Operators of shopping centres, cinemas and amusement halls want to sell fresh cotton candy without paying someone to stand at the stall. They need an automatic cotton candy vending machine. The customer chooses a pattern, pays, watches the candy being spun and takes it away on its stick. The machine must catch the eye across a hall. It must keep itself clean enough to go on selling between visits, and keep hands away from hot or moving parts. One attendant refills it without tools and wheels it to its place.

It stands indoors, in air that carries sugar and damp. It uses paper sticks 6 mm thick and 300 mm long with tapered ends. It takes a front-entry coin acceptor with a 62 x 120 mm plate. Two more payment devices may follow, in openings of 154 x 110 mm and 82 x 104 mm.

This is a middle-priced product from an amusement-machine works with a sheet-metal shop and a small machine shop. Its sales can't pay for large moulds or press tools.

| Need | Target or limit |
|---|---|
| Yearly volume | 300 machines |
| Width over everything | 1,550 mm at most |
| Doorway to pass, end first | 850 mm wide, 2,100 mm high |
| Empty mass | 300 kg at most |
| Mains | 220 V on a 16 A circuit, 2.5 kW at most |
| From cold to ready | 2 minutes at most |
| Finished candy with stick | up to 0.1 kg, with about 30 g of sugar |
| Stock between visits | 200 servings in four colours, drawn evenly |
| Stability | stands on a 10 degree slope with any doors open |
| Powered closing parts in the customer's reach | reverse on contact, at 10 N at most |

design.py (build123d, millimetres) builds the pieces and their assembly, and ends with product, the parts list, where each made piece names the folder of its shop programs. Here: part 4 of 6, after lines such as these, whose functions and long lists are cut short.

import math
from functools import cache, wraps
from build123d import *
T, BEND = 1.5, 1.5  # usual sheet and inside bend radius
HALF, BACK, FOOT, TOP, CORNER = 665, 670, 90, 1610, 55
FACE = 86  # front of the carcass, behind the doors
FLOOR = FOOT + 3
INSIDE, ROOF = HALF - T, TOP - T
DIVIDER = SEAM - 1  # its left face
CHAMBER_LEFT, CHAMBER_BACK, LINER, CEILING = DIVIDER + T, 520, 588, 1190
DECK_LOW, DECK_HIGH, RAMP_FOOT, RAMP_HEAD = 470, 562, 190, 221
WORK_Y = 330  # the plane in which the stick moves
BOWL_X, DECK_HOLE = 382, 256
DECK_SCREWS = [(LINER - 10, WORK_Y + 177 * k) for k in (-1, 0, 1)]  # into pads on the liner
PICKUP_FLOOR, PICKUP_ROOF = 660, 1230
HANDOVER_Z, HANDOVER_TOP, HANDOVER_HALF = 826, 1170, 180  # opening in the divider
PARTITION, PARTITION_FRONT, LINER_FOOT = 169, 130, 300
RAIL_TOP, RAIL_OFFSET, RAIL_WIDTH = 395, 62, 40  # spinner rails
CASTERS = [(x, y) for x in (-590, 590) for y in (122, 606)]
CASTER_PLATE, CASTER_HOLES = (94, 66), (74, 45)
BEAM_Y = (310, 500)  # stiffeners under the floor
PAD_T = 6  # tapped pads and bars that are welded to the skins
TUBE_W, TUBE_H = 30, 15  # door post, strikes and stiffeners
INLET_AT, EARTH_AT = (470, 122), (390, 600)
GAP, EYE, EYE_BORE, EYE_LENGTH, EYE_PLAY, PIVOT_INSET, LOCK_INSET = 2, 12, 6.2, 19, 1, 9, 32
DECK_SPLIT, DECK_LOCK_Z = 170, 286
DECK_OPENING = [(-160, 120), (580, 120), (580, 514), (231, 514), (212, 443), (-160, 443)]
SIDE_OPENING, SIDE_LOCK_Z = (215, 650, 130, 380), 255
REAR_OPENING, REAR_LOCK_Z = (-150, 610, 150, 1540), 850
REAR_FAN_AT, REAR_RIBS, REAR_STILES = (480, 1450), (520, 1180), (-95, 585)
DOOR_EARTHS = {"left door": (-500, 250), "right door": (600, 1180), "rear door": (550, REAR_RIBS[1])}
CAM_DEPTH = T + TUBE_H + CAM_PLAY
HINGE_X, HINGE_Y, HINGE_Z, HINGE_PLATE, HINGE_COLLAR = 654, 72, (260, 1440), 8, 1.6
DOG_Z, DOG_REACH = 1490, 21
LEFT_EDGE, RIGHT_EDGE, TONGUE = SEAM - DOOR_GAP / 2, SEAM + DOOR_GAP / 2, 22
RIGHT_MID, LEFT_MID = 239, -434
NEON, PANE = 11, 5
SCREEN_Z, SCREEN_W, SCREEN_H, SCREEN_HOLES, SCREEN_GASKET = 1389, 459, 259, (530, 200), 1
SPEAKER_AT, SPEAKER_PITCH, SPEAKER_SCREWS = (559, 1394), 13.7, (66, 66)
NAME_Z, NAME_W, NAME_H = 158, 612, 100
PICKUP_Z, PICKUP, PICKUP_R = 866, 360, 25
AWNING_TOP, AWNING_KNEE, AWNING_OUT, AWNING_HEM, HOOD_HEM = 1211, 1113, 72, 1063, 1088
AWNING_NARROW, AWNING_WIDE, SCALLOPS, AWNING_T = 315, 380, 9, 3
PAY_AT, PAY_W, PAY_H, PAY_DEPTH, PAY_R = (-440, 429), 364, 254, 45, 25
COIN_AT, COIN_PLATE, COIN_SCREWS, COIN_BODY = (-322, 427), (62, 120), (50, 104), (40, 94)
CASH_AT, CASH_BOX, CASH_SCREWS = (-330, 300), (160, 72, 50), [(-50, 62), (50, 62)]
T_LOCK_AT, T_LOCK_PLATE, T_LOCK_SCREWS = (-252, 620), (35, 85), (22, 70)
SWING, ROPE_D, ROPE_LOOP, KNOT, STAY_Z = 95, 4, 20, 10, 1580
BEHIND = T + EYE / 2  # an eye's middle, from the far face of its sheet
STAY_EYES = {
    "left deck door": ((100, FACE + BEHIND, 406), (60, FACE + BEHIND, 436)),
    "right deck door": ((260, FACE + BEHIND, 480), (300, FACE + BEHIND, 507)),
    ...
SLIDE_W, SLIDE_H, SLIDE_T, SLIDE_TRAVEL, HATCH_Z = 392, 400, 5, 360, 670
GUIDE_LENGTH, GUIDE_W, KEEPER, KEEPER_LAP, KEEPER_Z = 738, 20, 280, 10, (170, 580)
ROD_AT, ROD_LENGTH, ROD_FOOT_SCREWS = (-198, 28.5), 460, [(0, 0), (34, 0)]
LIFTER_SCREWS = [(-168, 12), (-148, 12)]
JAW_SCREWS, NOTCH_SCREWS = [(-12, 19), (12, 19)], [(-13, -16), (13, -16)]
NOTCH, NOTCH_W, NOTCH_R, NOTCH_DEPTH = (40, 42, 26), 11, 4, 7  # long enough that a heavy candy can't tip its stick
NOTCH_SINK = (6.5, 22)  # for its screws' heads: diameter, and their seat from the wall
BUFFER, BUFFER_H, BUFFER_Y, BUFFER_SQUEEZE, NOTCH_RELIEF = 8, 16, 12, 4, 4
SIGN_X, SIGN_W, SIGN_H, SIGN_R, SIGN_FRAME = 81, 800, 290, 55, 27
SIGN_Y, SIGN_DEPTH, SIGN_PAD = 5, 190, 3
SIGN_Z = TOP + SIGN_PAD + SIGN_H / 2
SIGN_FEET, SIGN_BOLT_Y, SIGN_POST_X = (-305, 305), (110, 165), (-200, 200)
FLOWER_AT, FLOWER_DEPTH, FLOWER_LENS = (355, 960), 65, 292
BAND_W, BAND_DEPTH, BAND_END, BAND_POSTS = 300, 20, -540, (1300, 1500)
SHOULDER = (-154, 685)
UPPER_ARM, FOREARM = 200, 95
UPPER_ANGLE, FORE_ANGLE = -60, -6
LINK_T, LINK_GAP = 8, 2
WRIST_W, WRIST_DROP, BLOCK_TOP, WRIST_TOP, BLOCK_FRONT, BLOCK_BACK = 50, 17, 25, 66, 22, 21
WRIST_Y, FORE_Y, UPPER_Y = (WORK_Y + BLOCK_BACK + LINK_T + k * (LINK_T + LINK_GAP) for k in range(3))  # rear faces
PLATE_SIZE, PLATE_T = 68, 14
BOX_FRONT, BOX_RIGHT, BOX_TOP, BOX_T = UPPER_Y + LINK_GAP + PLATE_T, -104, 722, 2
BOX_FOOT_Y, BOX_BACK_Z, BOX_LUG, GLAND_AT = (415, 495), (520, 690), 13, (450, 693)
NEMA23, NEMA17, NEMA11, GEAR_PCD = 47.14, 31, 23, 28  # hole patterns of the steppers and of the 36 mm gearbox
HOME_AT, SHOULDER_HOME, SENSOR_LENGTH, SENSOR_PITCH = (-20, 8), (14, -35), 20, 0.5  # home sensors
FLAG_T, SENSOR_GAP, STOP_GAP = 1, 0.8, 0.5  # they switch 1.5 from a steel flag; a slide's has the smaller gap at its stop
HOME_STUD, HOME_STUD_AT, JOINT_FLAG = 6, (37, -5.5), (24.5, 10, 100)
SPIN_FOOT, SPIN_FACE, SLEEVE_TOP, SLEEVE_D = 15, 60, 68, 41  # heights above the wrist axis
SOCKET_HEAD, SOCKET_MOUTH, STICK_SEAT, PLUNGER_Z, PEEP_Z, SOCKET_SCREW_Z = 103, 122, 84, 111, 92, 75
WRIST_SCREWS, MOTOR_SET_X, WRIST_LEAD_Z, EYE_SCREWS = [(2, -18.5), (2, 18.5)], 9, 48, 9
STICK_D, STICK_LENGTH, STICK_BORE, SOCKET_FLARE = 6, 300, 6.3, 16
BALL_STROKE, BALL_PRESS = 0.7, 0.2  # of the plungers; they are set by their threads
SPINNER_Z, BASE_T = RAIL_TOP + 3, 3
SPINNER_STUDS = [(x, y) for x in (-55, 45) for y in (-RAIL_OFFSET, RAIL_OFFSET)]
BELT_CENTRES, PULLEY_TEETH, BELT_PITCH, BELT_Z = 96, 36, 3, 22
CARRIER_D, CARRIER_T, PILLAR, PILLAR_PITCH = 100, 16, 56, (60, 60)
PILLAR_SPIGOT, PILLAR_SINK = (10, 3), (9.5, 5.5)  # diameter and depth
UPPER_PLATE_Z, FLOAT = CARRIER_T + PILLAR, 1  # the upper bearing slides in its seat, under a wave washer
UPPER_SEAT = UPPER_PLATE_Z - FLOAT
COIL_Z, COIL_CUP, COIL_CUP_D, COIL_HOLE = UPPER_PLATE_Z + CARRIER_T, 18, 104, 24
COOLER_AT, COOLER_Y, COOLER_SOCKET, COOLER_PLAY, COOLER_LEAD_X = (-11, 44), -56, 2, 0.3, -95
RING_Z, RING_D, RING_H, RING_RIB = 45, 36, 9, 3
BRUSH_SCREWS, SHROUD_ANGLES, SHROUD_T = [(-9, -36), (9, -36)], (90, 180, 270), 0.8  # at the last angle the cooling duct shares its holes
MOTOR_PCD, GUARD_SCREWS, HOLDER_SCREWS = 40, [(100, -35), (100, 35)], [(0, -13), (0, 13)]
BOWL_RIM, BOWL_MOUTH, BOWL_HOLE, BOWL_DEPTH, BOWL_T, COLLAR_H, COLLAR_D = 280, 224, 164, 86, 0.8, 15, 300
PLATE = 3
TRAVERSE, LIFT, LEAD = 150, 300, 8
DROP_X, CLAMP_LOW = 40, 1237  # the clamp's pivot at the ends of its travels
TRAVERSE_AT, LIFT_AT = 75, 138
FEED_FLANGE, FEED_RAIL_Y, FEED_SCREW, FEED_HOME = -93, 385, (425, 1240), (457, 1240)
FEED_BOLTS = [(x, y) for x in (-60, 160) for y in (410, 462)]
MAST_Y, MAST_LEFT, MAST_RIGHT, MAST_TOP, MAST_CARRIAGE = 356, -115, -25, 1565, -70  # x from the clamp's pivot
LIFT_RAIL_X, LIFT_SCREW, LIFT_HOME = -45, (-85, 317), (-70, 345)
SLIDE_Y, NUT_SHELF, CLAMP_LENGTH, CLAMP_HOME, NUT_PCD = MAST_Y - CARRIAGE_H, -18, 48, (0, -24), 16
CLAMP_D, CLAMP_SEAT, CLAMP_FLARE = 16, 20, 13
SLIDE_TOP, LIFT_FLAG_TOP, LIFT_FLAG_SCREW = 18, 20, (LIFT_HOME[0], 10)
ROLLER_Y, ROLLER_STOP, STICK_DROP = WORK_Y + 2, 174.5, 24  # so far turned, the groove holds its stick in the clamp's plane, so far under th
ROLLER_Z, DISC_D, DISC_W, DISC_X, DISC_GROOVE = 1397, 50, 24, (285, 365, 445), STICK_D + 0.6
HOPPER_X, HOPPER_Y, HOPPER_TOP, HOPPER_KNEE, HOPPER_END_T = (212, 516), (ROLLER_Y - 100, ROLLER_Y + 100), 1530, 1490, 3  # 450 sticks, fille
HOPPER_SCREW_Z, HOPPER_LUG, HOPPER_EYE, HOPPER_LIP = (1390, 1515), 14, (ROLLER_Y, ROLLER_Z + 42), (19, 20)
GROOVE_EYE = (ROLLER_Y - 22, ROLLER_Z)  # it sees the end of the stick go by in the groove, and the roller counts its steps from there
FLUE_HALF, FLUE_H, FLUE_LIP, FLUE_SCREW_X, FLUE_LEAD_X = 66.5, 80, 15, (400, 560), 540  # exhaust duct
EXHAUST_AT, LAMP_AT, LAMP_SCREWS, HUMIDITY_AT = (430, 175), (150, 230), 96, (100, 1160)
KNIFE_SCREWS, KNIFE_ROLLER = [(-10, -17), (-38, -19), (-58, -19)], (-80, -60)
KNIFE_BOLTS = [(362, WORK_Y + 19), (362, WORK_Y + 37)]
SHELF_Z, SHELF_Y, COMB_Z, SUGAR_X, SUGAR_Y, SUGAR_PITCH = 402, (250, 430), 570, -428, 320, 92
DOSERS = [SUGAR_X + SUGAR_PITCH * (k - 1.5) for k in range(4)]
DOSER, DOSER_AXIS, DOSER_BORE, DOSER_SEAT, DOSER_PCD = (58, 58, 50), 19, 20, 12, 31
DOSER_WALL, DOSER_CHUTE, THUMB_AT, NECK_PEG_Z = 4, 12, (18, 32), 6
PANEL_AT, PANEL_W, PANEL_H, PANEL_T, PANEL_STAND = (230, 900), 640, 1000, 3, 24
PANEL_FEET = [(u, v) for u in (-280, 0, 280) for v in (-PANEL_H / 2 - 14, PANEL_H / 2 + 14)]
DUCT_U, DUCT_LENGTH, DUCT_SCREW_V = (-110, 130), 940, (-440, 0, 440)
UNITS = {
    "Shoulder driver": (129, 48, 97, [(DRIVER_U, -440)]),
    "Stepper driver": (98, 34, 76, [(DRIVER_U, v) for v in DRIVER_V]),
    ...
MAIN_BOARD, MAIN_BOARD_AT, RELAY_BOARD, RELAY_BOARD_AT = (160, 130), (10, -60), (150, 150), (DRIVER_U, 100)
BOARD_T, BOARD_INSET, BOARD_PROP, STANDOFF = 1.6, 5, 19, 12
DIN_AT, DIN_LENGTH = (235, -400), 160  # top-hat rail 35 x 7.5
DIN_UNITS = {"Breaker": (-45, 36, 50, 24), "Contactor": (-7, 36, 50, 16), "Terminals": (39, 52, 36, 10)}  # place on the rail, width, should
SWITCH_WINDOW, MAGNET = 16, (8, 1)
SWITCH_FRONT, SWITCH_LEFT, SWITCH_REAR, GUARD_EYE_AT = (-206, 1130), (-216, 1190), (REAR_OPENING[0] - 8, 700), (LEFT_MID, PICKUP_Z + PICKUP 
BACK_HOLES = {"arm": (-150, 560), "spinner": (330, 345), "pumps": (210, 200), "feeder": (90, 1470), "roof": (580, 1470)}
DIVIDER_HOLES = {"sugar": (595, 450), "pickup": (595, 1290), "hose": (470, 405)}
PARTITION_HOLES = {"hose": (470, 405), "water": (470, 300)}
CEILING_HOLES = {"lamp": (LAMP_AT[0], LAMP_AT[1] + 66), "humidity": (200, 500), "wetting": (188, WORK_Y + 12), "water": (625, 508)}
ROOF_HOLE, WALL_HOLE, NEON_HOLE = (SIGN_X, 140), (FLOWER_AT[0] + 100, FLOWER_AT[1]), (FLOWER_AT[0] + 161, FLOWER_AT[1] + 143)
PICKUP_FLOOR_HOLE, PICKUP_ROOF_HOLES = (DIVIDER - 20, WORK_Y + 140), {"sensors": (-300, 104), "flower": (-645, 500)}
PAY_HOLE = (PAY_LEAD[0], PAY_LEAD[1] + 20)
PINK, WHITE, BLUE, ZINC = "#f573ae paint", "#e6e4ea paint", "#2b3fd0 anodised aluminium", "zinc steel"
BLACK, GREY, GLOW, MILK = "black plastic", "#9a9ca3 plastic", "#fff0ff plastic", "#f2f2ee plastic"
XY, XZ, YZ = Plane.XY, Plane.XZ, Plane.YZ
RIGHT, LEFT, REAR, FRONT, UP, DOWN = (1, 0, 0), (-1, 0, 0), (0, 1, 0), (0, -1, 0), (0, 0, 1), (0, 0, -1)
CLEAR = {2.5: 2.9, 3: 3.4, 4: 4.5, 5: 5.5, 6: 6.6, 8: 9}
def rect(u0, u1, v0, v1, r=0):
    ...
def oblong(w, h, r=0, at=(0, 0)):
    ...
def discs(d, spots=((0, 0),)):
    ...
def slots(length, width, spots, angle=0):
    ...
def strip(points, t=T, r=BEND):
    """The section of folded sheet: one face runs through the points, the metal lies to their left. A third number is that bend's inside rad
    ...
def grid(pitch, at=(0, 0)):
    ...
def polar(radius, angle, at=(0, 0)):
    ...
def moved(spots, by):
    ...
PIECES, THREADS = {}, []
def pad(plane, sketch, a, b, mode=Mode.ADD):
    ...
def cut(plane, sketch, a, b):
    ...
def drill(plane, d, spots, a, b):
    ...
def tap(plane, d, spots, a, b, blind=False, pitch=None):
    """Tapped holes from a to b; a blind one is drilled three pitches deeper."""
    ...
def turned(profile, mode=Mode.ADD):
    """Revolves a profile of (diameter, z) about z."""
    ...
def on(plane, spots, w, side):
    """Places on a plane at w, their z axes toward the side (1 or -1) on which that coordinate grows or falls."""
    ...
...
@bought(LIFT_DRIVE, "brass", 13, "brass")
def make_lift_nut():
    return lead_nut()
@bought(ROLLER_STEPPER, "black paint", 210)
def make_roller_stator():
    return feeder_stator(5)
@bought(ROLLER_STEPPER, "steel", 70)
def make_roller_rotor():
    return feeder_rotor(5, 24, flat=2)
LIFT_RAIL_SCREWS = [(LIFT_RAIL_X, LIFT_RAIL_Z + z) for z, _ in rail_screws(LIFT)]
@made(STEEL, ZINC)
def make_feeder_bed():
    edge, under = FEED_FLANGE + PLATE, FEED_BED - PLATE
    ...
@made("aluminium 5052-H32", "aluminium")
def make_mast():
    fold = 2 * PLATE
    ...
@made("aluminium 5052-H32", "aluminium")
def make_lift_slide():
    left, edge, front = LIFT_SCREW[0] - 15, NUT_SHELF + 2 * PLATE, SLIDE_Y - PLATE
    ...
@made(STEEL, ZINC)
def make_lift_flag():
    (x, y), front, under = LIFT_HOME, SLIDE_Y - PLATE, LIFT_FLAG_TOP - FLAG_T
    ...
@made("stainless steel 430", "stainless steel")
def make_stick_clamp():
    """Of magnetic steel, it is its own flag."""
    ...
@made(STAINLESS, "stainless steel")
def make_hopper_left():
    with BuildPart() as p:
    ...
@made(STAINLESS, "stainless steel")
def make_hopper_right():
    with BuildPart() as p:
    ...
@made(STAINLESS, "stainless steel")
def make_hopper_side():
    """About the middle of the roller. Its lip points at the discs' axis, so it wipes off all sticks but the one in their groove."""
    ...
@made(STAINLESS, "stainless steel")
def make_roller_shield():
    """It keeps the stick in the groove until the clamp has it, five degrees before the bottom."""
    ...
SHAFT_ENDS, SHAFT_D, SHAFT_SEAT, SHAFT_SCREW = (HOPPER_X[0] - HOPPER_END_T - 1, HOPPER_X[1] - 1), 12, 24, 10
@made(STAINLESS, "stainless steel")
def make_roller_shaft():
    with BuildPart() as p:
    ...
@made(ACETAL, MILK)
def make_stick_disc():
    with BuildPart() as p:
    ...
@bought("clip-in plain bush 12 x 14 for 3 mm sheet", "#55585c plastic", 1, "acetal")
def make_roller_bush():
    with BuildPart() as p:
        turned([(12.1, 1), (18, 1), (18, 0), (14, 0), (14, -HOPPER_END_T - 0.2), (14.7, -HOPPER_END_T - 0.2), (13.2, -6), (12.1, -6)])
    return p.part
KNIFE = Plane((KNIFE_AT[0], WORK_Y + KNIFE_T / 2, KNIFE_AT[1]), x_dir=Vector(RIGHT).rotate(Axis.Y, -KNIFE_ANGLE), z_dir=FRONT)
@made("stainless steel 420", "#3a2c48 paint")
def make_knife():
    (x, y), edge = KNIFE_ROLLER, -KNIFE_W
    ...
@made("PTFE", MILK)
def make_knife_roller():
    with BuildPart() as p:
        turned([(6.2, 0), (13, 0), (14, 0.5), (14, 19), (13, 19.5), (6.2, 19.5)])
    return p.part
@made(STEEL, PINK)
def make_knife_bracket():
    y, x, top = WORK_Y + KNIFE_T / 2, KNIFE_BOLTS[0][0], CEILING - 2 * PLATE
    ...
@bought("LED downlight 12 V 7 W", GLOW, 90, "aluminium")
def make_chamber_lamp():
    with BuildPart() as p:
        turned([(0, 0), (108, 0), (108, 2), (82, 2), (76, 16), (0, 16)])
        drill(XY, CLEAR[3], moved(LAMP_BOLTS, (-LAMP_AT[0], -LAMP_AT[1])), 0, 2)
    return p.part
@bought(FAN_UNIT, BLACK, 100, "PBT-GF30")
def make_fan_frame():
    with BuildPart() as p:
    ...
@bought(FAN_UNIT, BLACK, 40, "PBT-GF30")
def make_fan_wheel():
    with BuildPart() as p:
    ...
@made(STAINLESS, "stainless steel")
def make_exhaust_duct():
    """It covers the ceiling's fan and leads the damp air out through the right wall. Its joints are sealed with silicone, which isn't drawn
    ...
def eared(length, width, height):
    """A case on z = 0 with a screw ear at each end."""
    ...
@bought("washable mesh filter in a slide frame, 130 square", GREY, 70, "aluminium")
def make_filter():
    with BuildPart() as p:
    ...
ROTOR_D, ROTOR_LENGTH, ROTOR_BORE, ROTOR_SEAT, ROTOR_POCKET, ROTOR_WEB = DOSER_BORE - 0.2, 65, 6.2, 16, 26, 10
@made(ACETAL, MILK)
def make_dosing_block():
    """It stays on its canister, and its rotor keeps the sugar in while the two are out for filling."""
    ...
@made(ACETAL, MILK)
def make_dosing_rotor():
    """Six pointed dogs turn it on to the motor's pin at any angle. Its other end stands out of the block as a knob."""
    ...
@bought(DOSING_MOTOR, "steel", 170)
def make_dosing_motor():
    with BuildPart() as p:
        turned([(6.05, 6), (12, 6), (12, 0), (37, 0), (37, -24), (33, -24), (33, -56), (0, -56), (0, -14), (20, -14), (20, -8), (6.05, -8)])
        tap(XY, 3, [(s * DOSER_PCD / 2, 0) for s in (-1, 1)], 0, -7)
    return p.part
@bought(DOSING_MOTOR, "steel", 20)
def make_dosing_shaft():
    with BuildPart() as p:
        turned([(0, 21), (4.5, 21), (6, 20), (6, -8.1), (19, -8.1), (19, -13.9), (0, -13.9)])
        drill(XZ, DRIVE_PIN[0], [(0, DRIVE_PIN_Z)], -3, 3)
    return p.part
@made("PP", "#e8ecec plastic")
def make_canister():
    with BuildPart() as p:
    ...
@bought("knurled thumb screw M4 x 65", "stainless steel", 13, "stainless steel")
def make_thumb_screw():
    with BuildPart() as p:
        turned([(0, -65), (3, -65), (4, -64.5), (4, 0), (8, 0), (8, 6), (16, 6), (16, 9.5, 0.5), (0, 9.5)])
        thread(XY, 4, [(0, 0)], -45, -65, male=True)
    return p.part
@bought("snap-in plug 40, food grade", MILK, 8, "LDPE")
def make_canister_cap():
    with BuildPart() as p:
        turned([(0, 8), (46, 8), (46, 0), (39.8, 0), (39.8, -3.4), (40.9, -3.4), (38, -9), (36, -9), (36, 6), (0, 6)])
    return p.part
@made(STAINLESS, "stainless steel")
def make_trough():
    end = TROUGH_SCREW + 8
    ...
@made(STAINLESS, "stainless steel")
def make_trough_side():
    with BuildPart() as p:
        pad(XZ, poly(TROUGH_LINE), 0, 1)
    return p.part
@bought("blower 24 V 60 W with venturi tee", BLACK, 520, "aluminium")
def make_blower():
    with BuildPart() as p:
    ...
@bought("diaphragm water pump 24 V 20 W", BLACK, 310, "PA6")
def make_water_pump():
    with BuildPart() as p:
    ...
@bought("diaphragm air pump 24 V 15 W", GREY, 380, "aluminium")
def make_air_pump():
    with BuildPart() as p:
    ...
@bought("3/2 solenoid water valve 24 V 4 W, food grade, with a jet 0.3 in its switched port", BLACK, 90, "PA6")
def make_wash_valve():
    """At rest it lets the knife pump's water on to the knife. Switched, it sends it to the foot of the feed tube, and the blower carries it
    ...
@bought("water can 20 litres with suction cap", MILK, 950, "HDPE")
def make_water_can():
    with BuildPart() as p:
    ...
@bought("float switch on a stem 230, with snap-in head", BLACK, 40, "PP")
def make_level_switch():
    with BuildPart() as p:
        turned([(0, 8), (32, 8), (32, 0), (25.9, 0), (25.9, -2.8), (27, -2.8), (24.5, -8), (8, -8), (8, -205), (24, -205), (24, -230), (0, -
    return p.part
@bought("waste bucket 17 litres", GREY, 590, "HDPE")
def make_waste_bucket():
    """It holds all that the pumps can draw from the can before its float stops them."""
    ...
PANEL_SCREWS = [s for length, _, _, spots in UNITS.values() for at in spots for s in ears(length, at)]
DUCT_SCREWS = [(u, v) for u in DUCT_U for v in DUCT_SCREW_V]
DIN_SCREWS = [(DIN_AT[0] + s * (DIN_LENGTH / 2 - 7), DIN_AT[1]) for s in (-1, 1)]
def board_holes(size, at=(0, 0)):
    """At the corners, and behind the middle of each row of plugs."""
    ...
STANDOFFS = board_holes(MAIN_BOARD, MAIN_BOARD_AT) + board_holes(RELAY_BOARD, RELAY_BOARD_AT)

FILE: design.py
@made("galvanised steel DX51D", ZINC)
def make_control_plate():
    half, foot = PANEL_H / 2, PANEL_T - PANEL_STAND
    with BuildPart() as p:
        pad(YZ, strip([(half + 26, foot), (half, foot), (half, 0), (-half, 0), (-half, foot), (-half - 26, foot)], PANEL_T, PANEL_T), -PANEL_W / 2, PANEL_W / 2)
        drill(XY, CLEAR[4], PANEL_FEET, -PANEL_STAND, foot)
        drill(XY, SHANK[3], STANDOFFS, 0, -PANEL_T)
        tap(XY, 3, PANEL_SCREWS + DUCT_SCREWS + DIN_SCREWS, 0, -PANEL_T)
    return p.part


def cased(name, fins=0, terminals=0):
    """A unit of the control plate, with cooling fins on its top or a strip of screw terminals."""
    length, width, height, _ = UNITS[name]
    with BuildPart() as p:
        eared(length, width, height)
        if fins:
            cut(XY, slots(length + 8, 3, [(0, 6 * k - width / 2 + 5) for k in range(fins)]), height, 0.4 * height)
        if terminals:
            cut(XY, rect(-length, length, width / 2 - 12, width), height, height - 8)
            drill(XY, 3.5, [(length * ((k + 0.5) / terminals - 0.5) * 0.85, width / 2 - 6) for k in range(terminals)], height - 8, height - 11)
    return p.part


@bought("stepper driver DM860, 24 V, set to 2.8 A", BLACK, 300, "aluminium")
def make_shoulder_driver():
    return cased("Shoulder driver", 3, 12)


@bought("stepper driver DM542, 24 V, 0.7 to 3 A", BLACK, 160, "aluminium")
def make_stepper_driver():
    return cased("Stepper driver", 2, 12)


@bought("thermocouple guard module 12 V with relay, set to 147 C", "#20242a plastic", 60, "FR4")
def make_coil_guard():
    return cased("Coil guard", 0, 6)


@bought("induction heater driver 220 V 2000 W, set to 1700 W, with Pt1000 thermostat, which shuts off on an open or shorted probe, and ready contact", "aluminium", 1300, "aluminium")
def make_induction_driver():
    return cased("Induction driver", 12, 8)


@bought("brushless motor driver 24 V 10 A", BLACK, 220, "aluminium")
def make_spinner_driver():
    return cased("Spinner driver", 4, 12)


@bought("Android computer 12 V 10 W with audio amplifier", "#1f5a3a plastic", 240, "aluminium")
def make_computer():
    return cased("Computer", 6, 6)


@bought("4G router 12 V 4 W", GREY, 180, "aluminium")
def make_router():
    return cased("Router", 0, 2)


@bought("power supply 220 V to 24 V 14.6 A 350 W, on mounting feet", "aluminium", 760, "aluminium")
def make_motor_supply():
    return cased("Motor supply", 0, 9)


@bought("power supply 220 V to 12 V 29 A 350 W, on mounting feet", "aluminium", 760, "aluminium")
def make_light_supply():
    return cased("Light supply", 0, 7)


@bought("power supply 220 V to 5 V 5 A 25 W, on mounting feet", "aluminium", 200, "aluminium")
def make_logic_supply():
    return cased("Logic supply", 0, 5)


@bought("emergency stop switch in a box, 2 NC, 6 A", "#e0281e plastic", 150, "PC")
def make_stop_button():
    length, width, height, _ = UNITS["Stop button"]
    with BuildPart() as p:
        eared(length, width, height)
        turned([(0, height), (22, height), (22, height + 14), (40, height + 14), (40, height + 26, 6), (0, height + 26)])
    return p.part


def sensor_box():
    with BuildPart() as p:
        eared(SENSOR_BOX, 24, 12)
    return p.part


@bought("magnetic reed door switch 12 V 0.5 A, normally open, closes at 2.5 mT", BLACK, 20, "ABS")
def make_door_switch():
    return sensor_box()


@bought("disc magnet N42 8 x 1, nickel plated", "nickel", 0.4, "neodymium")
def make_door_magnet():
    with BuildPart() as p:
        pad(XY, discs(MAGNET[0]), 0, MAGNET[1])
    return p.part


@bought("infrared hand guard sensor 5 V", BLACK, 20, "ABS")
def make_hatch_guard():
    """It sees a hand in the pickup bay, and the hatch then waits."""
    return sensor_box()


@bought("humidity and temperature sensor 5 V", MILK, 12, "ABS")
def make_humidity_sensor():
    return sensor_box()


@bought("air pressure switch 2 kPa, 5 V", BLACK, 25, "ABS")
def make_pressure_switch():
    return sensor_box()


@bought("mains inlet IEC C20 with filter, 250 V 16 A", BLACK, 120)
def make_mains_inlet():
    with BuildPart() as p:
        pad(XY, oblong(72, 34, 4) - discs(CLEAR[3], ears(48)), 0, 3)
        pad(XY, oblong(47.5, 27.5, 2), 0, -55)
        cut(XY, oblong(29, 21, 3), 3, -17)
    return p.part


@bought("slotted cable duct 30 x 40, 940 long", "#8f96a0 plastic", 260, "PVC")
def make_duct():
    with BuildPart() as p:
        pad(XZ, rect(-15, 15, 0, 40) - rect(-13.5, 13.5, 1.5, 40), -DUCT_LENGTH / 2, DUCT_LENGTH / 2)
        cut(YZ, slots(60, 12, [(v, 38) for v in range(-455, 456, 26)], 90), -15, 15)
        cut(XY, slots(8, CLEAR[3], [(0, v) for v in DUCT_SCREW_V], 90), 0, 1.5)
    return p.part


@bought("top-hat rail EN 60715 35 x 7.5, 160 long", ZINC, 50)
def make_din_rail():
    with BuildPart() as p:
        pad(YZ, strip([(-17.5, 6.5), (-13.5, 6.5), (-13.5, 0), (13.5, 0), (13.5, 6.5), (17.5, 6.5)], 1, 0.5), -DIN_LENGTH / 2, DIN_LENGTH / 2)
        drill(XY, CLEAR[3], moved(DIN_SCREWS, (-DIN_AT[0], -DIN_AT[1])), 0, 1)
    return p.part


def rail_unit(name):
    """A case that clips over the lips of the rail."""
    _, width, high, nose = DIN_UNITS[name]
    with BuildPart() as p:
        pad(YZ, rect(-42, 42, 3, high) + rect(-22, 22, high, high + nose) - rect(-17.5, 17.5, 6.5, 7.5) - rect(-15.5, 15.5, 0, 7.5), -width / 2, width / 2)
    return p.part


@bought("residual-current circuit breaker 2-pole C16, 30 mA, with rail clip", MILK, 190, "PA6")
def make_breaker():
    return rail_unit("Breaker")


@bought("contactor 3-pole 25 A with auxiliary contact, coil 12 V 4 W with suppressor, with rail clip", MILK, 140, "PA6")
def make_contactor():
    return rail_unit("Contactor")


@bought("terminal block for mains and earth, with ten 7.5 A fuses for 12 V and four of 5 to 10 A for 24 V, with rail clip", GREY, 130, "PA6")
def make_terminals():
    return rail_unit("Terminals")


def bare_board(size):
    with BuildPart() as p:
        pad(XY, oblong(*size) - discs(3.2, board_holes(size)), 0, BOARD_T)
    return p.part


@made("FR4", "black")
def make_main_board():
    return bare_board(MAIN_BOARD)


@made("FR4", "green")
def make_relay_board():
    return bare_board(RELAY_BOARD)


# ======== Where things stand ========
HERE = Location()
FLIP = Rot(180, 0, 0)


def frame(origin, x_dir, z_dir):
    return Location(Plane(origin, x_dir=x_dir, z_dir=z_dir))


def link_frame(at, y, angle):
    return frame((at[0], y, at[1]), RIGHT, FRONT) * Rot(0, 0, angle)


def upright(at, y=0):
    return Pos(at[0], y, at[1])


# service doors: the pivot's axis, and the opening's bottom and top
PIVOTS = {
    "left deck door": (DECK_OPENING[0][0] + PIVOT_INSET, FACE + T + EYE / 2, DECK_OPENING[0][1], DECK_OPENING[5][1]),
    "right deck door": (DECK_OPENING[1][0] - PIVOT_INSET, FACE + T + EYE / 2, DECK_OPENING[1][1], DECK_OPENING[2][1]),
    "side hatch": (-INSIDE + EYE / 2, SIDE_OPENING[0] + PIVOT_INSET, *SIDE_OPENING[2:]),
    "rear door": (REAR_OPENING[1] - PIVOT_INSET, BACK - T - EYE / 2, *REAR_OPENING[2:]),
}
FRAME_EYES = [at for x, y, low, high in PIVOTS.values() for at in (Pos(x, y, low + 0.5), Pos(x, y, high - 0.5) * FLIP)]
DOOR_EYES = [at * Pos(0, 0, EYE_PLAY * (k % 2)) for k, at in enumerate(FRAME_EYES)]
DOOR_AXES = {**{door: at[:2] for door, at in PIVOTS.items()}, "left door": (-HINGE_X, HINGE_Y), "right door": (HINGE_X, HINGE_Y)}
DOOR_WAYS = dict(zip(DOOR_AXES, (-1, 1, 1, -1, -1, 1)))  # 1: it opens anticlockwise, seen from above
SWITCH_TARGET = Pos(SWITCH_REAR[0] + 20, BACK - BEHIND, SWITCH_REAR[1] - EYE_LENGTH / 2)  # a spare eye on the rear door
LOCKS = [
    frame((DECK_LOCKS[0][0], FACE, DECK_LOCK_Z), RIGHT, FRONT),
    frame((DECK_LOCKS[1][0], FACE, DECK_LOCK_Z), LEFT, FRONT),
    frame((-HALF, *SIDE_LOCK), REAR, LEFT),
    frame((REAR_LOCK[0], BACK, REAR_LOCK_Z), LEFT, REAR),
]
STRIKES = [Pos(-INSIDE + TUBE_H / 2, SIDE_OPENING[1], SIDE_LOCK_Z) * Rot(0, 0, 90), Pos(REAR_OPENING[0], BACK - T - TUBE_H / 2, REAR_LOCK_Z)]
HINGES = [Pos(s * HINGE_X, HINGE_Y, z) for s in (-1, 1) for z in HINGE_Z]  # on top of each bracket
GUSSETS = [Pos(s * INSIDE, FACE + T, z - HINGE_PLATE / 2) * Rot(0, 180 * (s > 0), 0) for s in (-1, 1) for z in HINGE_Z]
GUSSETS += [Pos(x, FACE + T, STAY_Z + EYE_LENGTH / 2) * Rot(0, a, 0) for x, a in ((DIVIDER, 180), (CHAMBER_LEFT, 0))]
HANDED = [Rot(0, 180 * (k > 1), 0) for k in range(4)]
LEFT_TARGET = frame((LEFT_EDGE - T - 12, FACE - 2 - PAD_T, SWITCH_LEFT[1]), UP, REAR)  # a spare pad on the left door
CASTER_PLACES = [Pos(*at, FOOT) for at in CASTERS]
T_LOCK_PLACE = frame((T_LOCK_AT[0], 0, T_LOCK_AT[1]), RIGHT, FRONT)
AWNING = Pos(LEFT_MID, 0, 0)
CHEEK_WAY = Vector(CHEEK_FOOT[0] - CHEEK_TOP[0], 0, CHEEK_FOOT[1] - CHEEK_TOP[1]).normalized()
CHEEKS = [AWNING * frame((s * CHEEK_TOP[0], 0, CHEEK_TOP[1]), way, way.cross(Vector(FRONT))) for s in (-1, 1) for way in [Vector(s * CHEEK_WAY.X, 0, CHEEK_WAY.Z)]]
SIGN, SIDE = Pos(SIGN_X, SIGN_Y, SIGN_Z), Pos(-HALF, 0, 0)
CANDY, SPEAKER = Pos(RIGHT_MID, -PANE, 0), frame((SPEAKER_AT[0], T, SPEAKER_AT[1]), RIGHT, REAR)

DISPLAY_SPOTS, CASH_SPOTS = grid(SCREEN_HOLES, (RIGHT_MID, SCREEN_Z)), moved(CASH_SCREWS, CASH_AT)

HATCH, INNER = Pos(LEFT_MID, T, HATCH_Z), Pos(DIVIDER, WORK_Y, HANDOVER_Z) * Rot(0, 0, 90)
SLIDERS = [HATCH, INNER]
GUIDES = within(SLIDERS, [Pos(s * GUIDE_X, 0, 0) for s in (-1, 1)])
KEEPERS = within(SLIDERS, [Pos(s * GUIDE_X, 0, z) * Rot(0, 90 - 90 * s, 0) for z in KEEPER_Z for s in (-1, 1)])
RODS = [at * Pos(*ROD_AT, LIFTER_Z - ROD_LENGTH) for at in SLIDERS]

ELBOW = polar(UPPER_ARM, UPPER_ANGLE, SHOULDER)
WRIST = polar(FOREARM, FORE_ANGLE, ELBOW)
SHOULDER_MOUNT, SHOULDER_FACE = link_frame(SHOULDER, BOX_FRONT + BOX_T, 0), link_frame(SHOULDER, BOX_FRONT, 0)
UPPER, FORE, HAND = link_frame(SHOULDER, UPPER_Y, UPPER_ANGLE), link_frame(ELBOW, FORE_Y, FORE_ANGLE), link_frame(WRIST, WRIST_Y, 90)
JOINTS = [UPPER * Pos(UPPER_ARM, 0, 0), FORE * Pos(FOREARM, 0, 0)]
JOINT_SHAFTS = [link_frame(ELBOW, UPPER_Y, FORE_ANGLE), link_frame(WRIST, FORE_Y, 90)]
STICK = upright(WRIST, WORK_Y)
CAPS = [UPPER * Pos(0, 0, LINK_T), FORE * Pos(0, 0, LINK_T), link_frame(WRIST, WORK_Y - BLOCK_FRONT, 0)]

SPINNER = Pos(BOWL_X, WORK_Y, SPINNER_Z)
SPINNER_MOTOR_AT = SPINNER * Pos(BELT_CENTRES, 0, -BASE_T)
PULLEYS = [SPINNER * Pos(0, 0, BELT_Z), SPINNER * Pos(BELT_CENTRES, 0, BELT_Z + 9) * Rot(0, 180, 0)]
SPINDLE_BEARINGS = [SPINNER * Pos(0, 0, z) for z in (CARRIER_T - 10, UPPER_SEAT)]
COOLER_PLACE = SPINNER * frame((COOLER_AT[0], COOLER_Y, COOLER_AT[1]), RIGHT, FRONT)
BOWL = Pos(BOWL_X, WORK_Y, DECK_HIGH + COLLAR_H)

MAST = Pos(DROP_X + TRAVERSE_AT, 0, 0)
SLIDE = MAST * Pos(0, 0, CLAMP_LOW + LIFT_AT)
CLAMP = SLIDE * Pos(0, WORK_Y, 0) * Rot(0, 180, 0)
TURN_MOTOR = SLIDE * frame((0, SLIDE_Y, 0), RIGHT, FRONT)
TRAVERSE_MOTOR = frame((FEED_FLANGE - PLATE, *FEED_SCREW), REAR, RIGHT)
LIFT_MOTOR = MAST * Pos(*LIFT_SCREW, MAST_TOP) * FLIP
ROLLER_MOTOR = frame((HOPPER_X[1] + HOPPER_END_T, ROLLER_Y, ROLLER_Z), DOWN, LEFT)
ROLLER_SHAFT = frame((SHAFT_ENDS[1], ROLLER_Y, ROLLER_Z), DOWN, LEFT)
DISCS = [frame((x, ROLLER_Y, ROLLER_Z), DOWN, LEFT) for x in DISC_X]
SMALL_MOTORS = [STICK * Pos(0, 0, SPIN_FACE), TURN_MOTOR]
FANS = [Pos(*EXHAUST_AT, CEILING + T), frame((REAR_FAN_AT[0], BACK - T, REAR_FAN_AT[1]), RIGHT, FRONT)]
SENSOR_OUT = LINK_GAP - FLAG_T - SENSOR_GAP
SENSORS = [
    SHOULDER_FACE * Pos(*SHOULDER_HOME, PLATE_T + SENSOR_OUT),
    *(at * Pos(*HOME_AT, LINK_T + SENSOR_OUT) for at in JOINTS),
    frame((DROP_X + MAST_LEFT - HEADS["ISO4017"][4][1] - STOP_GAP, *FEED_HOME), REAR, RIGHT),
    MAST * Pos(*LIFT_HOME, CLAMP_LOW + LIFT + LIFT_FLAG_TOP + STOP_GAP) * FLIP,
    SLIDE * frame((CLAMP_HOME[0], WORK_Y + CLAMP_D / 2 + SENSOR_GAP, CLAMP_HOME[1]), RIGHT, FRONT),
]
STICK_EYES = [frame((HOPPER_X[1], *HOPPER_EYE), REAR, LEFT), INNER * Pos(0, NOTCH[1] / 2, -NOTCH_DEPTH - 4), frame((HOPPER_X[0], *GROOVE_EYE), REAR, RIGHT)]
SENSOR_NUTS = [
    frame((FEED_FLANGE, *FEED_HOME), REAR, RIGHT),
    MAST * Pos(*LIFT_HOME, MAST_TOP),
    SLIDE * frame((CLAMP_HOME[0], SLIDE_Y, CLAMP_HOME[1]), RIGHT, REAR),
    frame((HOPPER_X[1] + HOPPER_END_T, *HOPPER_EYE), REAR, RIGHT),
    frame((HOPPER_X[0] - HOPPER_END_T, *GROOVE_EYE), REAR, LEFT),
]

DOSING = [Pos(x, SUGAR_Y, SHELF_Z) for x in DOSERS]
DOSING_MOTORS = within(DOSING, [frame((0, DOSER[1] / 2 + DOSER_WALL, DOSER_AXIS), RIGHT, FRONT)])
DOSING_ROTORS = within(DOSING, [frame((0, ROTOR_POCKET, DOSER_AXIS), RIGHT, FRONT)])
CANISTERS = within(DOSING, [Pos(0, 0, DOSER[2] - DOSER_SEAT)])
TROUGH = Pos(SUGAR_X, SUGAR_Y, SHELF_Z - 2)

PANEL = frame((PANEL_AT[0], CHAMBER_BACK + T + PAD_T + PANEL_STAND, PANEL_AT[1]), LEFT, REAR)
BUSHINGS = on(XZ, BACK_HOLES.values(), CHAMBER_BACK + T, 1) + on(YZ, DIVIDER_HOLES.values(), DIVIDER, -1) + on(YZ, PARTITION_HOLES.values(), PARTITION + T, 1)
GROMMETS = [
    *on(XY, CEILING_HOLES.values(), CEILING, 1), *on(XY, PICKUP_ROOF_HOLES.values(), PICKUP_ROOF, 1), *on(XY, [PICKUP_FLOOR_HOLE], PICKUP_FLOOR, 1),
    *on(YZ, [WALL_HOLE], -HALF, 1), *on(XY, [ROOF_HOLE], ROOF, 1), *on(XY, [ROOF_HOLE], TOP + SIGN_PAD, 1), *on(XZ, [PAY_HOLE], 0, 1),
    *on(XY, [(FLUE_LEAD_X, EXHAUST_AT[1])], FLUE_FOOT + FLUE_H - T, 1),
]
# self-clinching nuts M3, by the sheet that they are pressed into
CLINCHED = {
    "Liner": on(YZ, SIDE_PANE_SCREWS, LINER + T, 1),
    "Back frame": on(XZ, INLET_SCREWS, BACK - T, -1),
    "Divider": on(YZ, NOTCH_NUTS, CHAMBER_LEFT, 1),
    "Chamber back": on(XZ, HOPPER_SCREWS + BOX_BACK_SCREWS, CHAMBER_BACK + T, 1),
    "Deck": on(XY, BOX_FOOT_SCREWS, DECK_LOW - T, -1),
    "Ceiling": on(XY, FEED_BOLTS + FLUE_SCREWS, CEILING, -1) + on(XY, KNIFE_BOLTS + LAMP_BOLTS + FILTER_SCREWS, CEILING + T, 1),
    "Awning hood": within(AWNING, on(SLOPE, SLOPE_SCREWS, -T, -1) + on(XZ, VALANCE_SCREWS, T - AWNING_OUT, 1)),
    "Pay face": on(XZ, grid(COIN_SCREWS, COIN_AT), T - PAY_DEPTH, 1),
    "Mast": within(MAST, on(XZ, LIFT_RAIL_SCREWS, MAST_Y + PLATE, 1)),
}
SWITCH_STUDS = on(XZ, FRONT_SENSOR_STUDS, FACE, 1) + on(XZ, REAR_SWITCH_STUDS, BACK, -1) + on(XZ, HUMIDITY_STUDS, CHAMBER_BACK + T, -1) + on(XZ, LEFT_SWITCH_STUDS, FACE, 1)
DOOR_SWITCHES = [frame((x, y, z), UP, way) for (x, z), y, way in ((SWITCH_FRONT, FACE + T, REAR), (SWITCH_REAR, BACK - T, FRONT), (SWITCH_LEFT, FACE + T, REAR))]
DOOR_MAGNETS = on(XZ, [SWITCH_FRONT], FACE, 1) + within(SWITCH_TARGET, on(YZ, [(0, EYE_LENGTH / 2)], -EYE / 2, -1)) + on(XZ, [SWITCH_LEFT], LEFT_TARGET.position.Y + PAD_T, 1)
DOOR_STUDS = [on(XZ, [at], *((BACK - T - TUBE_H, -1) if door == "rear door" else (T, 1)))[0] for door, at in DOOR_EARTHS.items()]
STUD_FOOT = 2
EARTHS = [Pos(*EARTH_AT, FLOOR), *within(DOOR_STUDS, [Pos(0, 0, STUD_FOOT)])]

def door_stay(door):
    """Tied through both eyes, it hangs in a loop, and is taut when the door stands at SWING."""
    (leaf, fixed), pivot = map(Vector, STAY_EYES[door]), Vector(*DOOR_AXES[door])
    taut = (pivot + (leaf - pivot).rotate(Axis.Z, DOOR_WAYS[door] * SWING) - fixed).length
    way = max(map(Vector, (RIGHT, LEFT, REAR, FRONT)), key=(leaf - fixed).dot)
    inner, outer = (EYE_BORE - ROPE_D) / 2 - 0.05, (EYE + ROPE_D) / 2 + 0.05  # the two legs of a bight, from the eye's middle
    turn = outer - inner
    bights = [eye + side * way * (inner + outer) / 2 + Vector(0, 0, EYE_LENGTH / 2) for eye, side in ((leaf, -1), (fixed, 1))]
    knots = [at - Vector(0, 0, EYE_LENGTH / 2 + turn) for at in bights]
    knee = Vector(knots[1].X, knots[1].Y, knots[0].Z - 15) + way * ROPE_LOOP
    foot = knee - Vector(0, 0, (taut - (knee - knots[0]).length - ROPE_LOOP - (knots[1].Z - knee.Z)) / 2)
    with BuildPart() as p:
        with BuildLine() as line:
            FilletPolyline(knots[0], knee, foot, foot - way * ROPE_LOOP, knots[1], radius=8)
        sweep(Plane(knots[0], z_dir=knee - knots[0]) * discs(ROPE_D), line.wire())
        for at, knot in zip(bights, knots):
            path = (Plane(at, x_dir=UP, z_dir=way.cross(Vector(UP))) * slots(EYE_LENGTH + turn, turn, [(0, 0)])).wire()
            sweep(Plane(path @ 0, z_dir=path % 0) * discs(ROPE_D), path)
            with Locations(knot):
                Sphere(KNOT / 2)
    part = p.part
    part.label = f"{door.capitalize()} stay"
    PIECES[part.label] = {"bought": f"braided polyester cord {ROPE_D} mm, 3 kN, {taut:.0f} from eye to eye", "material": "fabric", "finish": BLACK, "grams": round(part.volume * 0.001)}
    return part


def on_panel(name):
    return [PANEL * Pos(u, v, 0) for u, v in UNITS[name][3]]


def fitted(part, places):
    return [place * part for place in places]


if __name__ == "__main__":
    assembly = Compound(children=[
        HERE * make_floor(),  # Floor-1
        *fitted(make_floor_beam(), [Pos(0, y, FOOT) for y in BEAM_Y]),  # Floor beam
        *fitted(make_caster_pad(), [Pos(*at, FLOOR) for at in CASTERS]),  # Caster pad
        HERE * make_left_wall(),  # Left wall-1
        HERE * make_right_wall(),  # Right wall-1
        HERE * make_front_frame(),  # Front frame-1
        HERE * make_back_frame(),  # Back frame-1
        HERE * make_divider(),  # Divider-1
        HERE * make_chamber_back(),  # Chamber back-1
        HERE * make_bucket_partition(),  # Bucket partition-1
        HERE * make_liner(),  # Liner-1
        HERE * make_side_reveal(),  # Side reveal-1
        HERE * make_side_pane(),  # Side pane-1
        *fitted(standard("Side pane screw", "ISO7380 M3x8"), on(YZ, SIDE_PANE_SCREWS, LINER - 4, -1)),  # Side pane screw
        *fitted(make_spinner_rail(), [Pos(0, WORK_Y + s * RAIL_OFFSET, RAIL_TOP) for s in (-1, 1)]),  # Spinner rail
        HERE * make_deck(),  # Deck-1
        Location(RAMP) * make_vent_mesh(),  # Vent mesh-1
        Pos(BOWL_X, WORK_Y, DECK_HIGH) * make_bowl_collar(),  # Bowl collar-1
        HERE * make_ceiling(),  # Ceiling-1
        HERE * make_pickup_floor(),  # Pickup floor-1
        HERE * make_pickup_roof(),  # Pickup roof-1
        Pos(LEFT_MID, FACE, PICKUP_Z) * make_pickup_throat(),  # Pickup throat-1
        HERE * make_sugar_shelf(),  # Sugar shelf-1
        HERE * make_doser_wall(),  # Doser wall-1
        HERE * make_canister_comb(),  # Canister comb-1
        Pos(DECK_SPLIT, FACE + T + TUBE_H / 2, (FLOOR + DECK_LOW - T) / 2) * make_door_post(),  # Door post-1
        *fitted(make_lock_strike(), STRIKES),  # Lock strike
        *fitted(make_sign_pad(), [Pos(SIGN_X + x, 0, TOP) for x in SIGN_FEET]),  # Sign pad
        *fitted(make_bushing(), BUSHINGS),  # Bushing
        *fitted(make_grommet(), GROMMETS),  # Grommet
        *fitted(standard("Clinch nut", "CLINCH M3"), [at for places in CLINCHED.values() for at in places]),  # Clinch nut
        *fitted(standard("Trough nut", "CLINCH M4"), on(XY, TROUGH_SCREWS, SHELF_Z, 1)),  # Trough nut
        *fitted(standard("Sign nut", "CLINCH M6"), on(XY, SIGN_BOLTS, ROOF, -1)),  # Sign nut
        *fitted(make_caster_fork(), CASTER_PLACES),  # Caster fork
        *fitted(make_caster_wheel(), CASTER_PLACES),  # Caster wheel
        *fitted(standard("Caster bolt", "ISO4017 M8x16"), within(CASTER_PLACES, on(XY, grid(CASTER_HOLES), -3, -1))),  # Caster bolt
        # service doors
        HERE * make_left_deck_door(),  # Left deck door-1
        HERE * make_right_deck_door(),  # Right deck door-1
        HERE * make_side_hatch(),  # Side hatch-1
        HERE * make_rear_door(),  # Rear door-1
        *fitted(make_door_rib(), [Pos(sum(REAR_STILES) / 2, BACK - T - TUBE_H / 2, z) * Rot(0, 90, 0) for z in REAR_RIBS]),  # Door rib
        *fitted(make_door_stile(), [Pos(x, BACK - T - TUBE_W / 2, sum(REAR_OPENING[2:]) / 2) * Rot(0, 0, 90) for x in REAR_STILES]),  # Door stile
        *fitted(make_frame_eye(), FRAME_EYES),  # Frame eye
        *fitted(make_door_eye(), DOOR_EYES + [Pos(eyes[k]) for k in (0, 1) for eyes in STAY_EYES.values()] + [SWITCH_TARGET]),  # Door eye
        HERE * door_stay("left deck door"),  # Left deck door stay-1
        HERE * door_stay("right deck door"),  # Right deck door stay-1
        HERE * door_stay("side hatch"),  # Side hatch stay-1
        HERE * door_stay("rear door"),  # Rear door stay-1
        HERE * door_stay("left door"),  # Left door stay-1
        HERE * door_stay("right door"),  # Right door stay-1
        *fitted(make_pivot_screw(), FRAME_EYES + [Location(KNIFE) * Pos(*KNIFE_ROLLER, 0) * FLIP]),  # Pivot screw
        *fitted(make_lock_barrel(), LOCKS),  # Lock barrel
        *fitted(make_lock_plug(), LOCKS),  # Lock plug
        *fitted(make_lock_nut(), within(LOCKS, [Pos(0, 0, -T) * FLIP])),  # Lock nut
        *fitted(make_lock_cam(), LOCKS),  # Lock cam
        *fitted(standard("Cam screw", "ISO7045 M4x8"), within(LOCKS, [Pos(0, 0, -CAM_DEPTH - 2) * FLIP])),  # Cam screw
        # front doors
        *fitted(make_hinge_bracket(), [at * Pos(0, 0, -HINGE_PLATE / 2) * hand for at, hand in zip(HINGES, HANDED)]),  # Hinge bracket
        *fitted(make_hinge_pin(), HINGES),  # Hinge pin
        *fitted(make_hinge_gusset(), GUSSETS),  # Hinge gusset
        *fitted(make_hinge_lug(), [at * Pos(0, 0, HINGE_COLLAR + HINGE_PLATE / 2) * hand for at, hand in zip(HINGES, HANDED)]),  # Hinge lug
        *fitted(make_door_dog(), [Pos(s * HINGE_X, HINGE_Y, DOG_Z) * Rot(0, 180 * (s > 0), 0) for s in (-1, 1)]),  # Door dog
        HERE * make_right_door(),  # Right door-1
        HERE * make_right_rim(),  # Right rim-1
        *fitted(make_window_reveal(), [upright(WINDOW_AT) * Rot(0, a, 0) for a in (0, 180)]),  # Window reveal
        HERE * make_window_pane(),  # Window pane-1
        *fitted(dome_bolt("Pane screw"), on(XZ, PANE_SCREWS, -PANE, -1)),  # Pane screw
        *fitted(standard("Pane nut", "ISO4032 M4"), on(XZ, PANE_SCREWS, T, 1)),  # Pane nut
        upright(WINDOW_AT) * make_window_neon(),  # Window neon-1
        CANDY * make_candy_outline(),  # Candy outline-1
        CANDY * make_outer_candy_neon(),  # Outer candy neon-1
        CANDY * make_inner_candy_neon(),  # Inner candy neon-1
        upright((RIGHT_MID, NAME_Z)) * make_name_diffuser(),  # Name diffuser-1
        upright((RIGHT_MID, NAME_Z)) * make_name_panel(),  # Name panel-1
        Pos(RIGHT_MID, 30, FOOT + T) * make_name_lamp(),  # Name lamp-1
        upright((RIGHT_MID, SCREEN_Z), T) * make_display(),  # Display-1
        upright((RIGHT_MID, SCREEN_Z), T) * make_display_gasket(),  # Display gasket-1
        SPEAKER * make_speaker_ring(),  # Speaker ring-1
        SPEAKER * Pos(0, 0, PAD_T) * make_speaker(),  # Speaker-1
        *fitted(make_weld_pad(), on(XZ, DISPLAY_SPOTS + CASH_SPOTS, T, 1) + within(PANEL, on(XY, PANEL_FEET, -PANEL_STAND - PAD_T, 1)) + [LEFT_TARGET] + on(XY, DECK_SCREWS, DECK_HIGH - T - PAD_T, 1)),  # Weld pad
        *fitted(standard("Deck screw", "ISO7380 M4x8"), on(XY, DECK_SCREWS, DECK_HIGH, 1)),  # Deck screw
        *fitted(standard("Display screw", "ISO7045 M4x6"), on(XZ, DISPLAY_SPOTS + grid(SPEAKER_SCREWS, SPEAKER_AT), T + PAD_T + 2, 1)),  # Display screw
        HERE * make_left_door(),  # Left door-1
        HERE * make_left_rim(),  # Left rim-1
        AWNING * make_awning_hood(),  # Awning hood-1
        *fitted(make_hood_cheek(), CHEEKS),  # Hood cheek
        AWNING * make_awning(),  # Awning-1
        *fitted(standard("Awning screw", "ISO7045 M3x6"), within(AWNING, on(SLOPE, SLOPE_SCREWS, AWNING_T, 1) + on(XZ, VALANCE_SCREWS, -AWNING_OUT - AWNING_T, -1))),  # Awning screw
        HERE * make_pay_face(),  # Pay face-1
        upright(PAY_AT) * make_pay_rim(),  # Pay rim-1
        *fitted(make_pay_post(), on(XZ, PAY_SCREWS, T - PAY_DEPTH, 1)),  # Pay post
        *fitted(standard("Pay screw", "ISO7045 M4x10"), on(XZ, PAY_SCREWS, T, 1)),  # Pay screw
        upright(PAY_AT, -PAY_DEPTH) * make_pay_neon(),  # Pay neon-1
        upright(COIN_AT, -PAY_DEPTH) * make_coin_acceptor(),  # Coin acceptor-1
        *fitted(standard("Coin screw", "ISO7380 M3x6"), on(XZ, grid(COIN_SCREWS, COIN_AT), -PAY_DEPTH - 3, -1)),  # Coin screw
        upright(CASH_AT, T + PAD_T) * make_cash_box(),  # Cash box-1
        *fitted(standard("Cash screw", "ISO7045 M4x6"), on(XZ, CASH_SPOTS, 2 * T + PAD_T, 1)),  # Cash screw
        T_LOCK_PLACE * make_handle_barrel(),  # Handle barrel-1
        T_LOCK_PLACE * make_handle(),  # Handle-1
        T_LOCK_PLACE * make_key(),  # Key-1
        *fitted(dome_bolt("Handle screw"), on(XZ, T_LOCK_BOLTS, -4, -1)),  # Handle screw
        *fitted(standard("Handle nut", "ISO4032 M4"), on(XZ, T_LOCK_BOLTS, T, 1)),  # Handle nut
        # hatch and inner door
        HATCH * make_hatch_panel(),  # Hatch panel-1
        HATCH * make_hatch_edge(),  # Hatch edge-1
        INNER * make_inner_panel(),  # Inner panel-1
        *fitted(make_guide_bar(), GUIDES),  # Guide bar
        *fitted(make_keeper(), KEEPERS),  # Keeper
        *fitted(standard("Keeper screw", "ISO7380 M4x6"), within(KEEPERS, on(XZ, KEEPER_SCREWS, PAD_T + T, 1))),  # Keeper screw
        *fitted(make_lifter(), SLIDERS),  # Lifter
        *fitted(standard("Lifter screw", "ISO10642 M3x8"), within(SLIDERS, on(XZ, LIFTER_SCREWS, 0.2, -1))),  # Lifter screw
        *fitted(make_rod_foot(), RODS),  # Rod foot
        *fitted(make_rod_case(), RODS),  # Rod case
        *fitted(make_push_rod(), RODS),  # Push rod
        *fitted(standard("Rod foot screw", "ISO4762 M5x12"), within(RODS, on(XY, ROD_FOOT_SCREWS, -2.5, -1))),  # Rod foot screw
        *fitted(standard("Rod end screw", "ISO4762 M6x12"), within(RODS, [Pos(0, 0, ROD_LENGTH + LIFTER_T)])),  # Rod end screw
        INNER * make_stick_jaw(),  # Stick jaw-1
        *fitted(standard("Jaw screw", "ISO10642 M3x16"), within(INNER, on(XZ, JAW_SCREWS, 0.2, -1))),  # Jaw screw
        INNER * Pos(0, BUFFER_Y, JAW_FOOT) * FLIP * make_jaw_buffer(),  # Jaw buffer-1
        INNER * make_stick_notch(),  # Stick notch-1
        *fitted(standard("Notch screw", "ISO4762 M3x25"), within(INNER, on(XZ, NOTCH_SCREWS, NOTCH_SINK[1], 1))),  # Notch screw
        # sign, side light and band
        SIGN * make_sign_rim(),  # Sign rim-1
        SIGN * make_sign_frame(),  # Sign frame-1
        *fitted(make_sign_lug(), within(SIGN, on(XZ, SIGN_POSTS, SIGN_DEPTH - T, 1))),  # Sign lug
        SIGN * make_half_mirror(),  # Half mirror-1
        SIGN * make_sign_strip(),  # Sign strip-1
        SIGN * make_sign_mirror(),  # Sign mirror-1
        SIGN * make_sign_back(),  # Sign back-1
        *fitted(standard("Sign back screw", "ISO7045 M4x10"), within(SIGN, on(XZ, SIGN_POSTS, SIGN_DEPTH, 1))),  # Sign back screw
        *fitted(standard("Sign bolt", "ISO4762 M6x10"), on(XY, SIGN_BOLTS, TOP + SIGN_PAD + T, 1)),  # Sign bolt
        SIDE * make_flower_face(),  # Flower face-1
        SIDE * make_flower_rim(),  # Flower rim-1
        *fitted(make_flower_post(), within(SIDE, on(YZ, FLOWER_SCREWS, T - FLOWER_DEPTH, 1))),  # Flower post
        SIDE * make_flower_lens(),  # Flower lens-1
        Pos(-HALF, *FLOWER_AT) * make_flower_lamp(),  # Flower lamp-1
        SIDE * make_stem_face(),  # Stem face-1
        SIDE * make_stem_rim(),  # Stem rim-1
        SIDE * make_flower_neon(),  # Flower neon-1
        SIDE * make_band(),  # Band-1
        *fitted(make_band_cheek(), [Pos(-HALF, y, 0) for y in (BAND_Y[0], BAND_Y[1] - T)]),  # Band cheek
        *fitted(make_band_post(), within(SIDE, on(YZ, BAND_SCREWS, T - BAND_DEPTH, 1))),  # Band post
        *fitted(standard("Side light screw", "ISO7045 M4x10"), on(YZ, FLOWER_SCREWS + BAND_SCREWS, -INSIDE, 1)),  # Side light screw
        # arm
        HERE * make_shoulder_box(),  # Shoulder box-1
        *fitted(standard("Box screw", "ISO7045 M3x6"), on(XY, BOX_FOOT_SCREWS, DECK_LOW + BOX_T, 1) + on(XZ, BOX_BACK_SCREWS, CHAMBER_BACK - BOX_T, -1)),  # Box screw
        frame((BOX_RIGHT, *GLAND_AT), REAR, RIGHT) * make_arm_gland(),  # Arm gland-1
        SHOULDER_MOUNT * make_shoulder_stator(),  # Shoulder stator-1
        SHOULDER_MOUNT * make_shoulder_rotor(),  # Shoulder rotor-1
        SHOULDER_MOUNT * make_shoulder_gearbox(),  # Shoulder gearbox-1
        SHOULDER_MOUNT * Rot(0, 0, UPPER_ANGLE) * make_shoulder_shaft(),  # Shoulder shaft-1
        SHOULDER_FACE * make_shoulder_plate(),  # Shoulder plate-1
        *fitted(bearing("Arm bearing inner", "6801"), ARM_BEARINGS := [SHOULDER_FACE, SHOULDER_FACE * Pos(0, 0, 5), STICK * Pos(0, 0, SLEEVE_TOP - 5)]),  # Arm bearing inner
        *fitted(bearing("Arm bearing outer", "6801"), ARM_BEARINGS),  # Arm bearing outer
        *fitted(standard("Shoulder screw", "ISO10642 M4x25"), within(SHOULDER_FACE, on(XY, grid((NEMA23, NEMA23)), PLATE_T, 1))),  # Shoulder screw
        SHOULDER_FACE * Pos(0, 0, 10) * make_shoulder_spacer(),  # Shoulder spacer-1
        UPPER * make_shoulder_key(),  # Shoulder key-1
        UPPER * make_upper_arm(),  # Upper arm-1
        UPPER * Pos(*HOME_STUD_AT, 0) * make_home_stud(),  # Home stud-1
        FORE * make_forearm(),  # Forearm-1
        *fitted(make_joint_stator(), JOINTS),  # Joint stator
        *fitted(make_joint_rotor(), JOINTS),  # Joint rotor
        *fitted(make_joint_gearbox(), JOINTS),  # Joint gearbox
        *fitted(make_joint_shaft(), JOINT_SHAFTS),  # Joint shaft
        *fitted(make_joint_key(), [FORE, HAND]),  # Joint key
        *fitted(make_joint_flag(), [FORE, HAND]),  # Joint flag
        *fitted(standard("Gearbox screw", "ISO10642 M3x12"), within(JOINTS, on(XY, GEAR_SCREWS, LINK_T, 1))),  # Gearbox screw
        *fitted(standard("Hub set screw", "ISO4026 M4x12"), within([FORE, HAND], on(YZ, [(0, LINK_T / 2)], -FLAT - 12, -1))),  # Hub set screw
        *fitted(make_motor_pod(), JOINTS),  # Motor pod
        *fitted(standard("Pod screw", "ISO7045 M3x6"), within(JOINTS, on(XY, POD_SCREWS, JOINT_BACK - POD_WALL, -1))),  # Pod screw
        *fitted(make_lead_saddle(), within(JOINTS, [Pos(0, 0, JOINT_BACK - POD_WALL)])),  # Lead saddle
        *fitted(make_joint_cap(), CAPS),  # Joint cap
        *fitted(standard("Cap screw", "ISO4762 M3x8"), within(CAPS, [Pos(0, 0, 3)])),  # Cap screw
        HAND * make_wrist_plate(),  # Wrist plate-1
        STICK * make_wrist_block(),  # Wrist block-1
        *fitted(standard("Wrist screw", "ISO10642 M4x16"), within(HAND, on(XY, WRIST_SCREWS, 0, -1))),  # Wrist screw
        *fitted(make_small_stator(), SMALL_MOTORS),  # Small stator
        *fitted(make_small_rotor(), SMALL_MOTORS),  # Small rotor
        *fitted(standard("Motor set screw", "ISO4026 M3x8"), within(STICK, on(XZ, MOTOR_SET_SCREWS, -BLOCK_FRONT, -1))),  # Motor set screw
        STICK * make_motor_sleeve(),  # Motor sleeve-1
        *fitted(standard("Sleeve screw", "ISO7380 M2.5x12"), within(STICK, on(XY, grid((NEMA11, NEMA11)), SLEEVE_TOP, 1))),  # Sleeve screw
        STICK * make_socket(),  # Socket-1
        *fitted(standard("Socket set screw", "ISO4026 M3x6"), within(STICK, on(YZ, [(0, SOCKET_SCREW_Z)], 8.5, 1))),  # Socket set screw
        *fitted(make_socket_plunger(), [STICK * on(YZ, [(0, PLUNGER_Z)], s * (STICK_D / 2 + BALL_STROKE - BALL_PRESS), s)[0] for s in (-1, 1)]),  # Socket plunger
        STICK * Pos(0, 0, STICK_SEAT) * make_stick(),  # Stick-1
        (EYE_AT := STICK * Pos(0, BLOCK_BACK + LINK_T / 2, WRIST_TOP)) * make_stick_sensor(),  # Stick sensor-1
        *fitted(make_wrist_lead_sleeve(), within(STICK, on(XZ, [(0, WRIST_LEAD_Z)], BLOCK_BACK + LINK_T, 1))),  # Wrist lead sleeve
        *fitted(standard("Sensor screw", "ISO7045 M3x8"), within(EYE_AT, [Pos(s * EYE_SCREWS, 0, 2) for s in (-1, 1)])),  # Sensor screw
        *fitted(make_barrel_sensor(), SENSORS),  # Barrel sensor
        *fitted(make_stick_eye(), STICK_EYES),  # Stick eye
        *fitted(standard("Sensor nut", f"ISO4035 M5x{SENSOR_PITCH}"), SENSOR_NUTS),  # Sensor nut
        # spinner
        *fitted(weld_stud("Spinner stud", 6, 16), within(SPINNER, on(XY, SPINNER_STUDS, -BASE_T, 1))),  # Spinner stud
        *fitted(standard("Spinner nut", "ISO7040 M6"), within(SPINNER, on(XY, SPINNER_STUDS, 0, 1))),  # Spinner nut
        SPINNER * make_spinner_base(),  # Spinner base-1
        *fitted(make_bearing_plate(), [SPINNER, SPINNER * Pos(0, 0, COIL_Z) * FLIP]),  # Bearing plate

        *fitted(make_pillar(), within(SPINNER, on(XY, PILLARS, CARRIER_T, 1))),  # Pillar
        *fitted(standard("Pillar screw", "ISO4762 M5x30"), within(SPINNER, on(XY, PILLARS, -BASE_T, -1))),  # Pillar screw
        *fitted(standard("Upper plate screw", "ISO4762 M5x20"), within(SPINNER, on(XY, PILLARS, COIL_Z - PILLAR_SINK[1], 1))),  # Upper plate screw
        *fitted(bearing("Spindle bearing inner", "6003"), SPINDLE_BEARINGS),  # Spindle bearing inner
        *fitted(bearing("Spindle bearing outer", "6003"), SPINDLE_BEARINGS),  # Spindle bearing outer
        SPINNER * Pos(0, 0, HUB_FOOT) * make_bearing_spring(),  # Bearing spring-1
        SPINNER * make_spindle(),  # Spindle-1
        PULLEYS[0] * make_spindle_pulley(),  # Spindle pulley-1
        PULLEYS[1] * make_motor_pulley(),  # Motor pulley-1
        *fitted(standard("Pulley set screw", "ISO4026 M4x6"), [at * on(XZ, [(0, PULLEY_SCREW)], -shaft / 2 - 6, -1)[0] for at, shaft in zip(PULLEYS, (20, 8))]),  # Pulley set screw
        PULLEYS[0] * make_belt(),  # Belt-1
        SPINNER_MOTOR_AT * make_spinner_stator(),  # Spinner stator-1
        SPINNER_MOTOR_AT * make_spinner_rotor(),  # Spinner rotor-1
        *fitted(standard("Spinner motor screw", "ISO4017 M4x8"), within(SPINNER, on(XY, MOTOR_SCREWS, 0, 1))),  # Spinner motor screw
        SPINNER * make_ring_sleeve(),  # Ring sleeve-1
        *fitted(make_slip_ring(), [SPINNER * Pos(0, 0, RING_Z + k * (RING_H + RING_RIB)) for k in (0, 1)]),  # Slip ring
        SPINNER * make_brush_block(),  # Brush block-1
        *fitted(standard("Brush screw", "ISO4762 M3x10"), within(SPINNER, on(XY, BRUSH_SCREWS, UPPER_PLATE_Z - 3, -1))),  # Brush screw
        SPINNER * make_shroud(),  # Shroud-1
        *fitted(standard("Shroud screw", "ISO7045 M3x6"), within([SPINNER * Rot(0, 0, a) for a in SHROUD_ANGLES[:2]], on(YZ, [(0, z) for z in SHROUD_SCREW_Z], CARRIER_D / 2 + SHROUD_T, 1))),  # Shroud screw
        SPINNER * make_belt_guard(),  # Belt guard-1
        *fitted(standard("Guard screw", "ISO7045 M3x6"), within(SPINNER, on(XY, GUARD_SCREWS, 1, 1))),  # Guard screw
        SPINNER * Pos(0, 0, COIL_Z) * make_coil_sink(),  # Coil sink-1
        SPINNER * Pos(0, 0, COIL_Z) * make_coil_sleeve(),  # Coil sleeve-1
        SPINNER * Pos(0, 0, COIL_Z) * make_coil_cup(),  # Coil cup-1
